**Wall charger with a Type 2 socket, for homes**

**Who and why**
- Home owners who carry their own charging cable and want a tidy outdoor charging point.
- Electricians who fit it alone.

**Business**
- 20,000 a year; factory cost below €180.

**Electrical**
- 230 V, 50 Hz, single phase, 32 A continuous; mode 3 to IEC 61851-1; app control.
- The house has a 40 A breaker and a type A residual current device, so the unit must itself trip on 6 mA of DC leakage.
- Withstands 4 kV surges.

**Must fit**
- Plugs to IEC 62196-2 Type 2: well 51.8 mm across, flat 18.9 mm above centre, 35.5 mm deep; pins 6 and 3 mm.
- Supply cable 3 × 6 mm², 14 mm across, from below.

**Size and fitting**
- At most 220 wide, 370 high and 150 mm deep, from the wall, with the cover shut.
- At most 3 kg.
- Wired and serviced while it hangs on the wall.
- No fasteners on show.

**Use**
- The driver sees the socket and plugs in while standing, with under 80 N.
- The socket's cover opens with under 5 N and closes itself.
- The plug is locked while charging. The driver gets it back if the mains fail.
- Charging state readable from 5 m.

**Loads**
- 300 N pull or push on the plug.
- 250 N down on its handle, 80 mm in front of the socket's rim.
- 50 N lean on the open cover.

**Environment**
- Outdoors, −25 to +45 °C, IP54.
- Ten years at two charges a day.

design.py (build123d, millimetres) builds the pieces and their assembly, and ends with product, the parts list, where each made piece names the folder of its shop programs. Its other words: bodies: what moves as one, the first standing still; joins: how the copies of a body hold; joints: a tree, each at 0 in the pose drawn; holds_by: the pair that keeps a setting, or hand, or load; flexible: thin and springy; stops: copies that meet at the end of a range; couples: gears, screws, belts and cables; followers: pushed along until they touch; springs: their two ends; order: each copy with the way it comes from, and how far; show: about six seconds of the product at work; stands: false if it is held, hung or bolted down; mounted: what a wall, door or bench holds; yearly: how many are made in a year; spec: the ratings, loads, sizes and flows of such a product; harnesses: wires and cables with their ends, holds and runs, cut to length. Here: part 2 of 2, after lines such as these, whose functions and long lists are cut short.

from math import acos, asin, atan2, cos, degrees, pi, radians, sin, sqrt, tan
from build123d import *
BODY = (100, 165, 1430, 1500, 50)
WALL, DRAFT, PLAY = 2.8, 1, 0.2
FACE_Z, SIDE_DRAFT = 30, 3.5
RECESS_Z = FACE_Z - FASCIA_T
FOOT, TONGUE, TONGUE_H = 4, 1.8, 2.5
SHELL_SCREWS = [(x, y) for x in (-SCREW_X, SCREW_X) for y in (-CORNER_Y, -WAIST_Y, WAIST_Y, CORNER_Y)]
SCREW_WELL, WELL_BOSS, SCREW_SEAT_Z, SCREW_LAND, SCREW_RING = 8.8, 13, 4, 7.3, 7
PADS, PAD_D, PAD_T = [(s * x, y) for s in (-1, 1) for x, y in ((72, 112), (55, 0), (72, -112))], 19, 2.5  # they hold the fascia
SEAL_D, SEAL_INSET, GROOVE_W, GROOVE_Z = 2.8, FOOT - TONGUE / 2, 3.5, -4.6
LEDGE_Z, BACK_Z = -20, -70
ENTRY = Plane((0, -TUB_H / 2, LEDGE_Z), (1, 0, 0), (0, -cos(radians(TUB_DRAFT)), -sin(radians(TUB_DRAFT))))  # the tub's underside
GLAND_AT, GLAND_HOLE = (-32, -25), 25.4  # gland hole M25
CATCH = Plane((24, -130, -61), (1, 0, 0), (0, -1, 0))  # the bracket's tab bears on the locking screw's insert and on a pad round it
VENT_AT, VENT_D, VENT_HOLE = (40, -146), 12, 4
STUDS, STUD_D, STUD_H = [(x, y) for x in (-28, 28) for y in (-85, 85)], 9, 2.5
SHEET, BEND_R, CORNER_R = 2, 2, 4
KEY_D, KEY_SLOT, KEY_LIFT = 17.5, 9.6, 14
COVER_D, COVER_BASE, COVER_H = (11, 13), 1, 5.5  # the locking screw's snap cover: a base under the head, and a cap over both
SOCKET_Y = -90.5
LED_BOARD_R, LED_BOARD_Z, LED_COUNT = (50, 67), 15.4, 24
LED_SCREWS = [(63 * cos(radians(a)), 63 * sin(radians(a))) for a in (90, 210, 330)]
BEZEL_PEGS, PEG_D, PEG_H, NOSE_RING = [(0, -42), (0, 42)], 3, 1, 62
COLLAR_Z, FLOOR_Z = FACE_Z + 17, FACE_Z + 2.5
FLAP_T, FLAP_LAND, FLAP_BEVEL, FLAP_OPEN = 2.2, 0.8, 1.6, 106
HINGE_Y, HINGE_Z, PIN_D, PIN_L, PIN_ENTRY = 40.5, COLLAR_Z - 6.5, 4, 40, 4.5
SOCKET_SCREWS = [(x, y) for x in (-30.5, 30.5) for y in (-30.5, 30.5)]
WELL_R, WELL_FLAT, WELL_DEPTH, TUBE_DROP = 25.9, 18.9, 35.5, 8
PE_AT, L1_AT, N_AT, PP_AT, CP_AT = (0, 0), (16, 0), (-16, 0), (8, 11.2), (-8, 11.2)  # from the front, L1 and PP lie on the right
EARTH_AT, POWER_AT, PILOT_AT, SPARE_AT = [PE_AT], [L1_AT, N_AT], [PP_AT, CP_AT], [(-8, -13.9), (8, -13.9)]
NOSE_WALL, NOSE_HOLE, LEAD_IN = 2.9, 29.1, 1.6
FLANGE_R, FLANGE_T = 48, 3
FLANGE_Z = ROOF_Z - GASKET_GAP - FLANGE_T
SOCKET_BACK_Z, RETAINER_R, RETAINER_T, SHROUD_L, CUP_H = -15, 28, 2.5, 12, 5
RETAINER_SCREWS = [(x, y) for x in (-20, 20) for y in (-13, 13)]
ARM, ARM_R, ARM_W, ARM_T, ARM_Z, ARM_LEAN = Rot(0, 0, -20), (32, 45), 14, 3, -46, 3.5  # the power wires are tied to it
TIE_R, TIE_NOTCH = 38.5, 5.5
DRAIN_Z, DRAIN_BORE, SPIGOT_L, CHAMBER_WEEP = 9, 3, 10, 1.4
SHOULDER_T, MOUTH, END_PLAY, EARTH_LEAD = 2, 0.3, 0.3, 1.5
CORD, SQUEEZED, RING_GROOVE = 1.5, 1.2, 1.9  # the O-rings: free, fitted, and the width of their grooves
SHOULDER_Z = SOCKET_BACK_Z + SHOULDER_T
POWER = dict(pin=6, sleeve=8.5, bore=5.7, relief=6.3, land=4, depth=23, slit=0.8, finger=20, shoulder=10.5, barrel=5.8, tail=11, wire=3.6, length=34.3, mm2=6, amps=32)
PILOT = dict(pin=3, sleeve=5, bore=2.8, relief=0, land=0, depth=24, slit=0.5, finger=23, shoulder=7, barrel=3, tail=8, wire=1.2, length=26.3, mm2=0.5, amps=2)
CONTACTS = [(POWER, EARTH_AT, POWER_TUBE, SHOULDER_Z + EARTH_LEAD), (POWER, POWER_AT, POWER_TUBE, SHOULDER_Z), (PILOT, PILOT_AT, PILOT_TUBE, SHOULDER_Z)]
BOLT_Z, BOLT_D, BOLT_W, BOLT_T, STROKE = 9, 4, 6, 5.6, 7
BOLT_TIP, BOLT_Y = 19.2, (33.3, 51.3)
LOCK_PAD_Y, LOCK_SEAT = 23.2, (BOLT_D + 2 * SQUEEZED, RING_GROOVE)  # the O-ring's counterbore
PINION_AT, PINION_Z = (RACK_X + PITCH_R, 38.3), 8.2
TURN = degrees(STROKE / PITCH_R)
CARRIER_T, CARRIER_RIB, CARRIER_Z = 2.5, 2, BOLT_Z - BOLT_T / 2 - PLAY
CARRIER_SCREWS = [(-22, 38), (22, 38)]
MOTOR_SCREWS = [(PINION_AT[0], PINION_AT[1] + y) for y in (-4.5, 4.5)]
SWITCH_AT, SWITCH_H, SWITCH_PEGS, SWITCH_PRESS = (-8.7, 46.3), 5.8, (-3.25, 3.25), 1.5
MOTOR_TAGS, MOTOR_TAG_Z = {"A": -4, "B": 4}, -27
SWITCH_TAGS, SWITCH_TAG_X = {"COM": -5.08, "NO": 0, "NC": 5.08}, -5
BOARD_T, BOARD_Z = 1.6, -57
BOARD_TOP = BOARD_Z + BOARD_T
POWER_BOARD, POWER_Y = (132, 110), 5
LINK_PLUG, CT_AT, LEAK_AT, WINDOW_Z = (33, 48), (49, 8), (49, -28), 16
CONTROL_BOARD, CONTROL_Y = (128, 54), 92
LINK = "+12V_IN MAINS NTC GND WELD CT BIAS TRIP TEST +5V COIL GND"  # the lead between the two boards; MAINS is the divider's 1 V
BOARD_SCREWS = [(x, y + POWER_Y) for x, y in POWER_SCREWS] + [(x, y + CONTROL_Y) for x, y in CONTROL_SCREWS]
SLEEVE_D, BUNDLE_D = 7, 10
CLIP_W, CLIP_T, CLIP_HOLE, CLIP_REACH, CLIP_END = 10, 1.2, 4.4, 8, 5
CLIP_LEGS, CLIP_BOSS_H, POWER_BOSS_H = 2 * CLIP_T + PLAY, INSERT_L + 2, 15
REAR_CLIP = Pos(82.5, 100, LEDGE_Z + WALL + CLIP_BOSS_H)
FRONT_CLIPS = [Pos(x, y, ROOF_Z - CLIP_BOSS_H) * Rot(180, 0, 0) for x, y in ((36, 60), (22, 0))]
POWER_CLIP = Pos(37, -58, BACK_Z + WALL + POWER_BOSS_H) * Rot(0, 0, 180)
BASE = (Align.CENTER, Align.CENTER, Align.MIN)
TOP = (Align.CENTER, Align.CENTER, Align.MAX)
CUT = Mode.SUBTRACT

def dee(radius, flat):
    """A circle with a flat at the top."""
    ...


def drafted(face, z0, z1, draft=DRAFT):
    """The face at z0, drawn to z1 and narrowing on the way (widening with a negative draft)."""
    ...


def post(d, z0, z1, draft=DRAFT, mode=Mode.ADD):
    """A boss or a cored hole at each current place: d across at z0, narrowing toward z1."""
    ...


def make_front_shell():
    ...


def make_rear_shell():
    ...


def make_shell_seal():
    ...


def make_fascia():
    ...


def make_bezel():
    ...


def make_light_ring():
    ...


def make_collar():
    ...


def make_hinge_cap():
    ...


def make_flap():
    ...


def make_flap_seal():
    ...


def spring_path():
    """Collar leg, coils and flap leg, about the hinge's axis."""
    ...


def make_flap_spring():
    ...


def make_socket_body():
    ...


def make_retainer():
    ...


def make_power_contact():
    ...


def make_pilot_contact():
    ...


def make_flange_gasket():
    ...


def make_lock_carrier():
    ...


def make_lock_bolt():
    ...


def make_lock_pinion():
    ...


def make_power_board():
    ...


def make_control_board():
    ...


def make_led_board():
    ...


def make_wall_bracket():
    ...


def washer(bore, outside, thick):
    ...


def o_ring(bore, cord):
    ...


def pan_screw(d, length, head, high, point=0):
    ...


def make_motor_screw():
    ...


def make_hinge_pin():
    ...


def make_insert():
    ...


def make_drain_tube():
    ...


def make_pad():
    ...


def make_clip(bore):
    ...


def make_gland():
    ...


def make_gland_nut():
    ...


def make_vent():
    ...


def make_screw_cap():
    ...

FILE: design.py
def make_gear_motor():
    with BuildPart() as motor:
        Box(12, 10, 9, align=TOP)
        with BuildSketch(Plane.XY.offset(-9)):
            Circle(6)
            Rectangle(13, 10, mode=Mode.INTERSECT)
        extrude(amount=-15)
        post(4, 0, 0.8, 0)
        post(5, -24, -25, 0)
        with Locations(*[(x, 0, MOTOR_TAG_Z) for x in MOTOR_TAGS.values()]):
            Box(0.4, 1.8, 3, align=BASE)
        post(3.06, 0.8, -4.5, 0, CUT)
        post(7, -1.6, -4.6, 0, CUT)
        with Locations((-4.5, 0), (4.5, 0)):
            post(1.6, 0, -2.2, 0, CUT)
    return motor.part


def make_motor_shaft():
    with BuildPart() as shaft:
        post(6.6, -1.7, -4.5, 0)  # the last gear
        post(3, -1.7, 1, 0)
        add(drafted(dee(1.5, 1), 1, 10, 0))
    return shaft.part


def make_switch():
    with BuildPart() as switch:
        with Locations((1.75, 0)):
            Box(6.5, 12.8, SWITCH_H, align=BASE)
        with Locations(*[(SWITCH_TAG_X, y, SWITCH_H / 2) for y in SWITCH_TAGS.values()]):
            Box(3.5, 0.5, 1.2, align=(Align.MIN, Align.CENTER, Align.CENTER))
        with Locations(*[(0, y) for y in SWITCH_PEGS]):
            Hole(1)
        with Locations((3.4, -1.5, 2.9)):
            Cylinder(0.85, 3.6, rotation=(0, 90, 0), mode=CUT)
    return switch.part


def make_switch_plunger():
    with BuildPart() as plunger:
        with Locations((5.5, -1.5, 2.9)):
            Cylinder(0.8, 3.4, rotation=(0, 90, 0))
        fillet(plunger.edges().group_by(Axis.X)[-1], 0.7)
    return plunger.part


def sensor(outside, window, thick):
    """A potted core that stands on the board, with its window along y."""
    with BuildPart() as core:  # without its solder pins
        with BuildSketch(Plane.XZ):
            Rectangle(outside - 6, WINDOW_Z, align=(Align.CENTER, Align.MIN))
            with Locations((0, WINDOW_Z)):
                Circle(outside / 2)
                Circle(window / 2, mode=CUT)
        extrude(amount=thick / 2, both=True)
    return core.part


ON_WALL = Pos(0, 0, BODY[1]) * Rot(90, 0, 0)
SOCKET = ON_WALL * Pos(0, SOCKET_Y)
UNDER = ON_WALL * ENTRY.location
FLIP = Rot(180, 0, 0)

if __name__ == "__main__":
    insert, tapping = make_insert(), pan_screw(2.9, 9.5, 5.5, 2.4, 2.3)
    m4x8, m4x12, m4x20 = (pan_screw(4, length, 8, 3.1) for length in (8, 12, 20))
    screw_ring, penny, motor_screw = o_ring(SCREW_RING, CORD), washer(4.3, 16, 1.2), make_motor_screw()
    power_contact, pilot_contact = make_power_contact(), make_pilot_contact()
    power_ring, pilot_ring = (o_ring(c["sleeve"], CORD) for c in (POWER, PILOT))
    pad, clip, clips = make_pad(), make_clip(SLEEVE_D), [ON_WALL * place for place in (REAR_CLIP, *FRONT_CLIPS, POWER_CLIP)]
    motor = SOCKET * Pos(*PINION_AT, CARRIER_Z - CARRIER_T)
    assembly = Compound(children=[
        ON_WALL * make_rear_shell(),  # Rear shell-1
        ON_WALL * make_front_shell(),  # Front shell-1
        ON_WALL * Pos(0, 0, (GROOVE_Z - TONGUE_H) / 2) * make_shell_seal(),  # Shell seal-1
        ON_WALL * Pos(0, 0, RECESS_Z) * make_fascia(),  # Fascia-1
        *[ON_WALL * Pos(x, y, RECESS_Z) * pad for x, y in PADS],  # Fascia pad
        SOCKET * Pos(0, 0, RECESS_Z) * make_bezel(),  # Bezel-1
        SOCKET * make_light_ring(),  # Light ring-1
        SOCKET * make_collar(),  # Collar-1
        SOCKET * make_flap(),  # Flap-1
        SOCKET * make_flap_seal(),  # Flap seal-1
        SOCKET * Pos(0, HINGE_Y, HINGE_Z) * make_flap_spring(),  # Flap spring-1
        SOCKET * Pos(-PIN_L / 2, HINGE_Y, HINGE_Z) * Rot(0, 90, 0) * make_hinge_pin(),  # Hinge pin-1
        SOCKET * make_hinge_cap(),  # Hinge cap-1
        SOCKET * make_socket_body(),  # Socket body-1
        SOCKET * Pos(0, 0, FLANGE_Z + FLANGE_T) * make_flange_gasket(),  # Flange gasket-1
        SOCKET * make_retainer(),  # Retainer-1
        SOCKET * Pos(*PE_AT, SHOULDER_Z + EARTH_LEAD) * power_contact,  # Earth contact-1
        *[SOCKET * Pos(x, y, SHOULDER_Z) * power_contact for x, y in POWER_AT],  # Power contact
        *[SOCKET * Pos(x, y, SHOULDER_Z) * pilot_contact for x, y in PILOT_AT],  # Pilot contact
        *[SOCKET * Pos(x, y, z + CORD / 2) * power_ring for _, places, _, z in CONTACTS[:2] for x, y in places],  # Power O-ring
        *[SOCKET * Pos(x, y, SHOULDER_Z + CORD / 2) * pilot_ring for x, y in PILOT_AT],  # Pilot O-ring
        SOCKET * make_lock_carrier(),  # Lock carrier-1
        SOCKET * Pos(0, 0, BOLT_Z) * make_lock_bolt(),  # Lock bolt-1
        SOCKET * Pos(0, LOCK_PAD_Y - LOCK_SEAT[1] + CORD / 2, BOLT_Z) * Rot(90, 0, 0) * o_ring(BOLT_D, CORD),  # Bolt O-ring-1
        SOCKET * Pos(0, LOCK_PAD_Y, BOLT_Z) * Rot(-90, 0, 0) * washer(4.3, 9, 0.8),  # Bolt washer-1
        SOCKET * Pos(*PINION_AT, PINION_Z) * make_lock_pinion(),  # Lock pinion-1
        motor * Rot(0, 0, 90) * make_gear_motor(),  # Gear motor-1
        motor * make_motor_shaft(),  # Motor shaft-1
        *[SOCKET * Pos(x, y, CARRIER_Z) * motor_screw for x, y in MOTOR_SCREWS],  # Motor screw
        SOCKET * Pos(*SWITCH_AT, CARRIER_Z) * make_switch(),  # Lock switch-1
        SOCKET * Pos(SWITCH_AT[0] - SWITCH_PRESS, SWITCH_AT[1], CARRIER_Z) * make_switch_plunger(),  # Switch plunger-1
        SOCKET * Pos(0, -WELL_R - NOSE_WALL, DRAIN_Z) * Rot(90, 0, 0) * make_drain_tube(),  # Drain tube-1
        SOCKET * Pos(0, 0, LED_BOARD_Z) * make_led_board(),  # LED board-1
        ON_WALL * Pos(0, POWER_Y, BOARD_Z) * make_power_board(),  # Power board-1
        ON_WALL * Pos(0, CONTROL_Y, BOARD_Z) * make_control_board(),  # Control board-1
        ON_WALL * Pos(LEAK_AT[0], LEAK_AT[1] + POWER_Y, BOARD_TOP) * sensor(28, 13.5, 13),  # Leakage sensor-1
        ON_WALL * Pos(CT_AT[0], CT_AT[1] + POWER_Y, BOARD_TOP) * sensor(24, 9, 11),  # Current transformer-1
        UNDER * Pos(*GLAND_AT) * make_gland(),  # Gland-1
        UNDER * Pos(*GLAND_AT) * washer(25.2, 30, 1.2),  # Gland seal-1
        UNDER * Pos(*GLAND_AT, -WALL) * make_gland_nut(),  # Gland nut-1
        ON_WALL * Pos(*VENT_AT, LEDGE_Z + WALL) * make_vent(),  # Vent-1
        ON_WALL * make_wall_bracket(),  # Wall bracket-1
        *[ON_WALL * Pos(x, y) * insert for x, y in SHELL_SCREWS],  # Shell insert
        *[SOCKET * Pos(x, y, FACE_Z) * FLIP * insert for x, y in SOCKET_SCREWS],  # Collar insert
        *[ON_WALL * Pos(x, y, BACK_Z - STUD_H) * FLIP * insert for x, y in STUDS],  # Stud insert
        ON_WALL * CATCH.location * insert,  # Locking insert-1
        *[place * insert for place in clips],  # Clip insert
        *[place * clip for place in clips[:-1]],  # Sleeve clip
        clips[-1] * make_clip(BUNDLE_D),  # Power clip-1
        *[place * Pos(0, 0, CLIP_LEGS) * m4x8 for place in clips],  # Clip screw
        *[ON_WALL * Pos(x, y, SQUEEZED / 2) * screw_ring for x, y in SHELL_SCREWS],  # Screw O-ring
        *[SOCKET * Pos(x, y, FACE_Z - SQUEEZED / 2) * screw_ring for x, y in SOCKET_SCREWS],  # Collar O-ring
        SOCKET * Pos(0, 0, FACE_Z - SQUEEZED / 2) * o_ring(NOSE_RING, CORD),  # Nose O-ring-1
        *[ON_WALL * Pos(x, y, SCREW_SEAT_Z) * m4x12 for x, y in SHELL_SCREWS],  # Shell screw
        *[SOCKET * Pos(x, y, FLANGE_Z) * FLIP * m4x20 for x, y in SOCKET_SCREWS],  # Socket screw
        *[ON_WALL * Pos(x, y, BACK_Z - STUD_H) * FLIP * penny for x, y in STUDS],  # Stud washer
        *[ON_WALL * Pos(x, y, BACK_Z - STUD_H - 1.2) * FLIP * m4x8 for x, y in STUDS],  # Stud screw
        ON_WALL * CATCH.offset(SHEET).location * washer(4.3, COVER_D[0], COVER_BASE),  # Cap base-1
        ON_WALL * CATCH.offset(SHEET + COVER_BASE).location * m4x8,  # Locking screw-1
        ON_WALL * CATCH.offset(SHEET).location * make_screw_cap(),  # Screw cap-1
        *[ON_WALL * Pos(x, y, BOARD_TOP) * tapping for x, y in BOARD_SCREWS],  # Board screw
        *[SOCKET * Pos(x, y, LED_BOARD_Z) * FLIP * tapping for x, y in LED_SCREWS],  # LED screw
        *[SOCKET * Pos(x, y, SOCKET_BACK_Z - RETAINER_T) * FLIP * tapping for x, y in RETAINER_SCREWS],  # Retainer screw
        *[SOCKET * Pos(x, y, CARRIER_Z - CARRIER_T) * FLIP * tapping for x, y in CARRIER_SCREWS],  # Carrier screw
    ])


def at(x, y, z):
    """A point of the drawing, as it hangs on the wall."""
    return [x, -z, y + BODY[1]]


def on_socket(x, y, z):
    return at(x, y + SOCKET_Y, z)


def toward(x, y, z):
    """A direction of the drawing, as it hangs on the wall."""
    return [x, -z, y]


def in_gland(z):
    return at(*ENTRY.from_local_coords((*GLAND_AT, z)))


def on_motor(y, z):
    return on_socket(PINION_AT[0], PINION_AT[1] + y, CARRIER_Z - CARRIER_T + z)


def on_switch(y):
    return on_socket(SWITCH_AT[0] + SWITCH_TAG_X, SWITCH_AT[1] + y, CARRIER_Z + SWITCH_H / 2)


def on_board(name, ref, **words):
    return {"board": f"{name} board-1", "ref": ref, **words}


def crimped(name, c, place, lead=0):
    """A contact of the socket, crimped on its wire once that is threaded through the retainer."""
    return {"on": "Socket body-1", "drawn": name, "by": "crimp contact", "mm2": c["mm2"], "amps": c["amps"], "fitted_in_place": True,
            "at": on_socket(*place, SOCKET_BACK_Z - c["tail"] + lead), "out": REAR}


def clipped(name, place, bore, screw):
    return {"by": name, "at": at(*(place * Pos(-CLIP_REACH - bore / 2, 0, CLIP_T + bore / 2)).position), "along": UP, "after": screw}


def route(*via, **words):
    """Ends and holds, the free lengths between them, and the points of the drawing that the fitter leads the wires through."""
    return {"via": [at(*stop) if isinstance(stop, tuple) else stop for stop in via], **words}


def made(folder, material, finish):
    return {"folder": folder, "material": material, "finish": finish}


def copies(name, count):
    return [f"{name}-{k + 1}" for k in range(count)]


def put(names, way=None, travel=30):
    return {"put": names if isinstance(names, list) else [names]} | ({"from": way, "travel": travel} if way else {})


FRONT, REAR, UP, DOWN = [0, -1, 0], [0, 1, 0], [0, 0, 1], [0, 0, -1]
BELOW = [0, -ENTRY.z_dir.Z, ENTRY.z_dir.Y]  # square to the tub's underside
ABOVE = [-v for v in BELOW]
MOTOR = "gear motor 12 x 10 x 24, 12 V 1 W, 30 rpm, 0.09 N m (0.3 at standstill; the driver limits it to 0.19), 3 mm D shaft"
SWITCH = "long-stroke changeover microswitch 13 x 6.5 x 5.8, 1 A 30 V, pin plunger, trips at 0.8 of 2.1 mm"
GLAND = "cable gland M25 x 1.5, cable 9 to 17 mm, nylon, IP68, -40 to 100 C"
COVER = f"two-part snap cover for an M4 pan-head screw, {COVER_D[1]} x {COVER_H}, black nylon, outdoor"
SEALED_CONTACTS = list(zip(["Earth contact-1"] + copies("Power contact", 2) + copies("Pilot contact", 2), copies("Power O-ring", 3) + copies("Pilot O-ring", 2)))
collar_tip, flap_tip = spring_path()[0] @ 0, spring_path()[2] @ 1

# Wiring
MATED = "Shell seal-1"  # after this step the front stands open at the rear shell's right edge, and its wires are connected
supply = {  # the installer's cable; it ends at the gland's mouth
    "name": "Supply", "after": "Locking screw-1",
    "ends": {"mains": {"by": "open", "at": in_gland(32), "out": ABOVE}, "cores": {"by": "strip", "at": in_gland(-42), "along": ABOVE},
             **{pole: on_board("Power", ref, by="spring") for pole, ref in (("L in", "J1"), ("N in", "J2"), ("PE in", "J3"))}},
    "holds": {"gland": {"by": "Gland-1", "at": in_gland(18), "along": ABOVE}},
    "runs": [route("mains", 14, "gland", 60, "cores"),
             route("cores", 130, (-35, -76, -44), (-62, -52, -36), (-63, -22, -22), (-56, 15, -22), "L in", dressed=True),
             route("cores", 95, (-33, -76, -43), (-52, -50, -22), (-56, -18, -22), "N in", dressed=True),
             route("cores", 135, (-32, -72, -43), (-64, -76, 2), (-44, -40, 2), "PE in", dressed=True)],  # the longest: earth lets go last
    "cables": [{"kind": "3x6 XLPE cable", "d": 14, "from": "mains", "to": "cores",
                "cores": [["L_IN", "1", "1", "brown", 32], ["N_IN", "2", "2", "blue", 32], ["PE", "3", "3", "green-yellow"]]}],
    "wires": [["L_IN", "cores.1", "L in.1", "6 mm2 XLPE brown", 32], ["N_IN", "cores.2", "N in.1", "6 mm2 XLPE blue", 32],
              ["PE>GND", "cores.3", "PE in.1", "6 mm2 XLPE green-yellow"]],
}
link = {
    "name": "Link", "after": "Board screw-10",
    "ends": {"power": on_board("Power", "J7"), "control": on_board("Control", "J1")},
    "runs": [route("power", 45, (33, 53, -38), (33, 62, -28), (33, 71, -38), "control", cover="bonded")],
    "wires": [[net, f"power.{pin}", f"control.{pin}", "AWG24 grey" if pin > 1 else "AWG24 red", {"+12V_IN": 0.85, "GND": 0.85, "COIL": 0.16}.get(net, 0.02)]
              for pin, net in enumerate(LINK.split(), 1)],
}
socket_power = {
    "name": "Socket power", "after": "Retainer screw-1",
    "ends": {"L1": crimped("Power contact-1", POWER, L1_AT), "N": crimped("Power contact-2", POWER, N_AT), "PE": crimped("Earth contact-1", POWER, PE_AT, EARTH_LEAD),
             **{pole: on_board("Power", ref, after=MATED) for pole, ref in (("L out", "J4"), ("N out", "J5"), ("PE out", "J6"))}},
    "holds": {"arm": {"tie": "Retainer-1", "at": on_socket(*(ARM * Pos(TIE_R, 0, ARM_Z - BUNDLE_D / 2)).position), "along": toward(*ARM.x_axis.direction)},
              "clip": clipped("Power clip-1", POWER_CLIP, BUNDLE_D, "Clip screw-4")},
    "runs": [  # line passes both sensors, neutral the leakage sensor in the same sense, earth neither
        route("L out", 155, (24, 12, -17), (32, 39, -17), (49, 39, -39), (49, 13, -39), (52, -23, -40), "clip", dressed=True),
        route("N out", 120, (24, -22, -17), (29, 5, -17), (45, 5, -39), (46, -23, -40), "clip", dressed=True),
        route("PE out", 80, (24, -42, -23), (36, -39, -15), (49, -37, -23), (50, -42, -38), "clip"),
        route("clip", 150, (50, -80, -46), (53, -80, -4), (59, -122, -4), (57, -113, -49), "arm", cover="ties", dressed=True),  # lets the front open
        route("arm", 40, (20, -94, -44), "L1"), route("arm", 62, (18, -100, -53), (3, -95, -46), "PE"), route("arm", 70, (12, -94, -52), (-10, -91, -45), "N")],
    "wires": [["L_OUT", "L out.1", "L1.1", "6 mm2 XLPE flex brown", 32], ["N_OUT", "N out.1", "N.1", "6 mm2 XLPE flex blue", 32],
              ["GND>PE", "PE out.1", "PE.1", "6 mm2 XLPE flex green-yellow"]],
}
signals = {  # the leads of pilots, lock and light, each fitted with its unit, then wrapped as one along the front shell, away from the mains
    "name": "Signals", "after": "Retainer screw-1",
    "ends": {"PP": crimped("Pilot contact-1", PILOT, PP_AT), "CP": crimped("Pilot contact-2", PILOT, CP_AT), "ring": on_board("LED", "J1", after="Socket screw-1"),
             "motor": {"on": "Gear motor-1", "by": "solder", "at": on_motor(0, MOTOR_TAG_Z), "out": REAR, "after": "Lock switch-1",
                       "pins": {tag: on_motor(y, MOTOR_TAG_Z) for tag, y in MOTOR_TAGS.items()}},
             "switch": {"on": "Lock switch-1", "by": "solder", "at": on_switch(0), "out": [-1, 0, 0], "after": "Lock switch-1",
                        "pins": {tag: on_switch(SWITCH_TAGS[tag]) for tag in ("COM", "NC")}},  # shut when locked, so a broken wire reads as free
             **{name: on_board("Control", ref, after=MATED) for name, ref in (("pilot", "J2"), ("lock", "J3"), ("light", "J4"))}},
    "holds": {"rear": clipped("Sleeve clip-1", REAR_CLIP, SLEEVE_D, "Clip screw-1"), "front": clipped("Sleeve clip-2", FRONT_CLIPS[0], SLEEVE_D, "Clip screw-2"),
              "fork": clipped("Sleeve clip-3", FRONT_CLIPS[1], SLEEVE_D, "Clip screw-3"),
              "can": {"tie": "Gear motor-1", "at": on_motor(8, -17), "along": FRONT, "after": "Lock switch-1"},  # relieves the motor's tags
              "fan": {"at": at(24, 83, -18), "along": [1, 0, 0]}, "pilots": {"at": at(-10, -58, -34), "along": toward(0, 0.6, 0.8)}},
    "runs": [route("fan", 40, (10, 77, -26), "pilot"), route("fan", 60, (-6, 77, -24), "lock"), route("fan", 80, (-8, 80, -18), (-30, 74, -26), "light"),
             route("fan", 65, (50, 80, -10), (66, 85, -4), "rear", 150, (62, 120, -1), (36, 130, 4), (12, 116, 9), (15, 88, 10), "front", 63, "fork", cover="spiral"),  # the loop lets the front open
             route("fork", 82, (3, -22, 2), (-9, -40, -13), "pilots", cover="sleeve"),  # silicone and glass, 4 kV
             route("pilots", 40, (-9, -71, -41), "CP"), route("pilots", 45, (-1, -71, -41), "PP"),
             route("fork", 55, (11, -12, 10), (11, -28, -2), (11, -44, -2), "can", cover="sleeve", dressed=True), route("can", 36, (11, -42, -27), (11, -47, -33), "motor"),
             route("fork", 75, (2, -17, 10), (-18, -24, 9), (-27, -34, 9), (-23, -43, 9), "switch", cover="twisted"),
             route("fork", 55, (16, -18, 5), (25, -29, -4), "ring", cover="sleeve")],
    "wires": [["PP", "pilot.1", "PP.1", "0.5 mm2 violet", 0.01], ["CP", "pilot.2", "CP.1", "0.5 mm2 white", 0.012],
              ["SWITCH", "lock.1", "switch.NC", "AWG22 grey", 0.001], ["GND", "lock.2", "switch.COM", "AWG22 black", 0.001],
              ["MOTOR_A", "lock.3", "motor.A", "AWG22 orange", 0.2], ["MOTOR_B", "lock.4", "motor.B", "AWG22 pink", 0.2],
              ["GND", "light.1", "ring.1", "AWG22 black", 2], ["DATA", "light.2", "ring.2", "AWG22 white", 0.01], ["+5V", "light.3", "ring.3", "AWG22 red", 2]],
}

product = {
    "name": "Wall-mounted EV charger with Type 2 socket",
    "yearly": 20000,
    "pieces": {
        "Rear shell": made("rear_shell", "PC V0", "#8b8d90 plastic"),
        "Front shell": made("front_shell", "PC V0", "#d6d6d6 plastic"),
        "Shell seal": made("shell_seal", "silicone", "#c0392b rubber"),
        "Fascia": made("fascia", "PC", "#1a1a1a plastic"),
        "Bezel": made("bezel", "PC", "#1a1a1a plastic"),
        "Light ring": made("light_ring", "PC", "#002eff plastic"),
        "Collar": made("collar", "PA6-GF30 V0", "#393939 plastic"),
        "Hinge cap": made("hinge_cap", "PA6-GF30 V0", "#393939 plastic"),
        "Flap": made("flap", "PA6-GF30 V0", "#393939 plastic"),
        "Flap seal": made("flap_seal", "rubber EPDM", "black rubber"),
        "Flap spring": made("flap_spring", "stainless spring steel 301", "stainless steel") | {"flexible": True},
        "Socket body": made("socket_body", "PBT-GF30 V0", "black plastic"),
        "Flange gasket": made("flange_gasket", "rubber EPDM", "black rubber"),
        "Retainer": made("retainer", "PBT-GF30 V0", "black plastic"),
        "Earth contact": made("power_contact", "phosphor bronze", "silver"),
        "Power contact": made("power_contact", "phosphor bronze", "silver"),
        "Pilot contact": made("pilot_contact", "phosphor bronze", "silver"),
        "Lock carrier": made("lock_carrier", "PBT-GF30 V0", "black plastic"),
        "Lock bolt": made("lock_bolt", "stainless steel 17-4PH", "stainless steel"),
        "Lock pinion": made("lock_pinion", "sintered steel", "steel"),
        "LED board": made("led_board", "FR4", "white"),
        "Power board": made("power_board", "FR4", "green"),
        "Control board": made("control_board", "FR4", "green"),
        "Wall bracket": made("wall_bracket", "galvanised steel DX51D", "zinc steel"),
        "Hinge pin": {"bought": f"knurled hinge pin {PIN_D} x {PIN_L}, stainless, knurl 4.25 x 5 at one end", "material": "stainless steel", "finish": "stainless steel", "grams": 4},
        "Power O-ring": {"bought": "ORING 8.5x1.5", "material": "silicone"},
        "Pilot O-ring": {"bought": "ORING 5x1.5", "material": "silicone"},
        "Bolt O-ring": {"bought": "ORING 4x1.5", "material": "rubber EPDM"},  # with silicone grease
        "Bolt washer": {"bought": "NYLON M4"},  # shuts the O-ring's groove
        "Nose O-ring": {"bought": f"ORING {NOSE_RING}x1.5", "material": "silicone"},
        "Fascia pad": {"bought": f"self-adhesive reclosable nylon mushroom fastener, pair, {PAD_D} round, {PAD_T} engaged, 45 N, outdoor, -30 to 90 C", "material": "pa6", "finish": "black plastic", "grams": 0.4},
        **{name: {"bought": f"nylon P-clip {bore} mm, {CLIP_W} wide, M4, black", "material": "pa6", "finish": "black plastic", "grams": grams, "flexible": True}
           for name, bore, grams in (("Sleeve clip", SLEEVE_D, 0.7), ("Power clip", BUNDLE_D, 0.85))},
        "Gear motor": {"bought": MOTOR, "material": "steel", "finish": "zinc steel", "grams": 8.5,
                       "threads": [{"male": False, "d": 1.6, "pitch": 0.35, "from": [x, 0, 0], "to": [x, 0, -1.5]} for x in (-4.5, 4.5)]},
        "Motor shaft": {"bought": MOTOR, "material": "steel", "finish": "steel", "grams": 1.5},
        "Motor screw": {"bought": "ISO4762 M1.6x4"},  # with thread lock
        "Lock switch": {"bought": SWITCH, "material": "pbt", "finish": "black plastic", "grams": 0.5},
        "Switch plunger": {"bought": SWITCH, "material": "pbt", "finish": "red plastic", "grams": 0.01},
        "Drain tube": {"bought": "EPDM drain hose 4 x 7", "material": "rubber EPDM", "finish": "black rubber", "grams": 1.5},
        "Leakage sensor": {"bought": "residual current sensor 6 mA DC / 30 mA AC, 5 V 0.1 W, window 13.5, for a board", "material": "pbt", "finish": "black plastic", "grams": 25},
        "Current transformer": {"bought": "current transformer 40 A 2000:1, window 9, for a board", "material": "pbt", "finish": "blue plastic", "grams": 16},
        "Gland": {"bought": GLAND, "material": "pa6", "finish": "black plastic", "grams": 18,
                  "threads": [{"male": True, "d": 25, "pitch": 1.5, "from": [0, 0, 1], "to": [0, 0, -9]}]},
        "Gland seal": {"bought": "sealing ring M25, 25.2 x 30 x 1.2", "material": "rubber EPDM", "finish": "black rubber", "grams": 0.3},
        "Gland nut": {"bought": "gland locknut M25 x 1.5, nylon", "material": "pa6", "finish": "black plastic", "grams": 2.8,
                      "threads": [{"male": False, "d": 25, "pitch": 1.5, "from": [0, 0, 0], "to": [0, 0, -6]}]},
        "Vent": {"bought": "self-adhesive membrane vent 12, IP67", "material": "polyester", "finish": "white", "grams": 0.05},
        "Cap base": {"bought": COVER, "material": "pa6", "finish": "black plastic", "grams": 0.1},
        "Screw cap": {"bought": COVER, "material": "pa6", "finish": "black plastic", "grams": 0.3},
        **{name: {"bought": "INSERT M4x8"} for name in ("Shell insert", "Collar insert", "Stud insert", "Locking insert", "Clip insert")},
        **{name: {"bought": "ORING 7x1.5", "material": "silicone"} for name in ("Screw O-ring", "Collar O-ring")},
        "Stud washer": {"bought": "large or penny washer M4, 16 x 1.2, stainless", "material": "stainless steel", "finish": "stainless steel", "grams": 1.8},
        **{name: {"bought": f"ISO7045 M4x{length}", "material": "stainless steel", "finish": "stainless steel"}
           for name, length in (("Shell screw", 12), ("Socket screw", 20), ("Stud screw", 8), ("Locking screw", 8), ("Clip screw", 8))},
        **{name: {"bought": "TAPPING 2.9x9.5"} for name in ("Board screw", "LED screw", "Retainer screw", "Carrier screw")},
    },
    "bodies": {"frame": ["Rear shell-1"], "flap": ["Flap-1", "Flap seal-1"], "pinion": ["Motor shaft-1", "Lock pinion-1"], "bolt": ["Lock bolt-1"], "plunger": ["Switch plunger-1"]},
    "joins": [
        *[[name, "Front shell-1", "glue"] for name in ("Bezel-1", "Light ring-1")],
        *[[name, other, "glue"] for name in copies("Fascia pad", len(PADS)) for other in ("Front shell-1", "Fascia-1")],
        *[[name, "Front shell-1", "press"] for name in ("Clip insert-2", "Clip insert-3", "Drain tube-1")],  # all inserts are knurled and melted in
        *[[name, "Collar-1", "press"] for name in copies("Collar insert", 4) + ["Hinge pin-1", "Hinge cap-1"]],
        *[[name, "Rear shell-1", "press"] for name in copies("Shell insert", 8) + copies("Stud insert", 4) + ["Locking insert-1", "Clip insert-1", "Clip insert-4"]],
        *[[name, "Power board-1", "solder"] for name in ("Leakage sensor-1", "Current transformer-1")],
        ["Screw cap-1", "Cap base-1", "press"],
        ["Vent-1", "Rear shell-1", "glue"], ["Drain tube-1", "Socket body-1", "glue"], ["Flap seal-1", "Flap-1", "glue"],
        ["Lock pinion-1", "Motor shaft-1", "glue"],  # retaining compound takes up the play; the flat drives it and a post keeps it on
    ],
    "joints": [
        {"name": "flap", "type": "hinge", "on": "frame", "moves": "flap", "at": on_socket(0, HINGE_Y, HINGE_Z), "axis": [-1, 0, 0], "range": [0, FLAP_OPEN]},
        {"name": "motor", "type": "hinge", "on": "frame", "moves": "pinion", "at": on_socket(*PINION_AT, PINION_Z), "axis": FRONT, "range": [0, TURN], "holds_by": ["Gear motor-1", "Motor shaft-1"]},
        {"name": "bolt", "type": "slide", "on": "frame", "moves": "bolt", "at": on_socket(0, BOLT_Y[0], BOLT_Z), "axis": DOWN, "range": [0, STROKE]},
        {"name": "switch", "type": "slide", "on": "frame", "moves": "plunger", "at": on_socket(-BOLT_W / 2, SWITCH_AT[1] - 1.5, BOLT_Z), "axis": [1, 0, 0], "range": [0, SWITCH_PRESS]},
    ],
    "stops": [
        {"joint": "flap", "at": 0, "between": ["Flap-1", "Collar-1"]},  # on its spring alone it rests on the seal's lip, a few tenths short of this
        {"joint": "flap", "at": FLAP_OPEN, "between": ["Flap-1", "Collar-1"]},
        {"joint": "bolt", "at": 0, "between": ["Lock bolt-1", "Lock carrier-1"]}, {"joint": "bolt", "at": STROKE, "between": ["Lock bolt-1", "Lock carrier-1"]},
    ],

    "couples": [{"follows": "bolt", "drive": "motor", "ratio": STROKE / TURN, "between": ["Lock bolt-1", "Lock pinion-1"]}],
    "followers": [{"joint": "switch", "between": ["Switch plunger-1", "Lock bolt-1"], "toward": 1}],
    "springs": [{"copy": "Flap spring-1", "from": ["frame", on_socket(*(collar_tip + (0, HINGE_Y, HINGE_Z)))], "to": ["flap", on_socket(*(flap_tip + (0, HINGE_Y, HINGE_Z)))]}],
    "harnesses": [supply, link, socket_power, signals],
    "order": [
        {"group": "lock", "steps": [
            put("Lock carrier-1"), put(["Gear motor-1", "Motor shaft-1"], REAR), put(copies("Motor screw", 2), FRONT),
            put("Lock pinion-1", FRONT), put(["Lock switch-1", "Switch plunger-1"], FRONT)]},
        *[{"group": f"contact {k}", "steps": [put(name), put(ring, FRONT, 50)]} for k, (name, ring) in enumerate(SEALED_CONTACTS, 1)],
        {"group": "socket", "steps": [
            put("Socket body-1"), put("Bolt O-ring-1", UP, 40), put("Bolt washer-1", REAR, 40), put("Lock bolt-1", UP, 40), put("@lock", REAR, 50), put(copies("Carrier screw", 2), REAR, 40),
            *[put(f"@contact {k + 1}", REAR, 50) for k in range(len(SEALED_CONTACTS))],
            put("Retainer-1", REAR), put(copies("Retainer screw", 4), REAR), put("Flange gasket-1", FRONT)]},
        {"group": "flap", "steps": [put("Flap-1"), put("Flap seal-1", REAR)]},
        {"group": "collar", "steps": [
            put("Collar-1"), put(copies("Collar insert", 4), REAR), put("Flap spring-1", FRONT), put("@flap", FRONT), put("Hinge pin-1", [1, 0, 0], 80), put("Hinge cap-1", [1, 0, 0])]},
        {"group": "front", "steps": [
            put("Front shell-1"), put(["Clip insert-2", "Clip insert-3"], REAR), put("Light ring-1", FRONT), put("Bezel-1", FRONT), put(copies("Fascia pad", len(PADS)), FRONT),
            put("LED board-1", REAR), put(copies("LED screw", 3), REAR), put("@socket", REAR, 50),
            put(copies("Collar O-ring", 4) + ["Nose O-ring-1"], FRONT), put("@collar", FRONT), put(copies("Socket screw", 4), REAR, 80),
            put("Drain tube-1", DOWN, 60), put(["Sleeve clip-2", "Sleeve clip-3"], REAR), put(["Clip screw-2", "Clip screw-3"], REAR), put(copies("Screw O-ring", 8), REAR)]},
        {"group": "power", "steps": [put("Power board-1"), put(["Leakage sensor-1", "Current transformer-1"], FRONT)]},
        put("Rear shell-1"), put(copies("Stud insert", 4), REAR), put("Locking insert-1", DOWN, 50), put(copies("Shell insert", 8) + ["Clip insert-1", "Clip insert-4", "Vent-1"], FRONT, 70),
        put("Gland seal-1", BELOW, 50), put("Gland-1", BELOW, 50), {"put": ["Gland nut-1"], "path": [[10 * v for v in ABOVE], [0, -80, 0]]},
        put("@power", FRONT, 70), put("Control board-1", FRONT, 70), put(copies("Board screw", 10), FRONT, 70),
        put(copies("Stud washer", 4), REAR), put(copies("Stud screw", 4), REAR), put("Shell seal-1", FRONT),
        put(["Sleeve clip-1", "Power clip-1"], FRONT, 70), put(["Clip screw-1", "Clip screw-4"], FRONT, 70),  # round the front's leads, while it stands open beside the rear shell
        {"put": ["Wall bracket-1"], "path": [[0, 0, -KEY_LIFT], [0, 40, 0]]}, put("Cap base-1", DOWN, 50), put("Locking screw-1", DOWN, 50), put("Screw cap-1", DOWN, 50),  # the bracket is on the wall first, and the rear shell is hung on it
        put("@front", FRONT, 60), put(copies("Shell screw", 8), FRONT, 60), put("Fascia-1", FRONT),  # wired and closed on the wall
    ],
    "show": [
        {"move": {"flap": FLAP_OPEN}, "seconds": 1.5}, {"move": {"motor": TURN}, "seconds": 1}, {"light": True, "seconds": 1.5},
        {"move": {"motor": 0}, "seconds": 1}, {"move": {"flap": 0}, "seconds": 1},
    ],
    "stands": False,
    "mounted": ["Wall bracket-1"],  # by the installer's four screws and plugs
    "spec": {
        "volts": 230, "amps": 32, "hz": 50, "ka": 3, "bil_kv": 4, "watts_lost": 15, "cooling": "natural, through the shell", "ip": "IP54",
        "use": "outdoor", "celsius": [-25, 45],
        "work": [{"drive": "motor", "by": "motor", "out": "bolt", "travel": STROKE, "newtons": 10, "rated": 90}],
        "loads": [  # a tug and a shove on the plug, a lean on its handle and on the open flap
            *[{"on": "Socket body-1", "newtons": 300, "way": way} for way in (FRONT, REAR)],
            {"on": "Socket body-1", "newtons": 250, "way": DOWN, "at": on_socket(0, 0, FLOOR_Z + 80)}, {"joint": "flap", "newtons": 50}],
        "mates": [["Socket body-1", "type 2 female"], ["Rear shell-1", "gland hole M25", at(*ENTRY.from_local_coords(GLAND_AT)), BELOW]],
    },
}
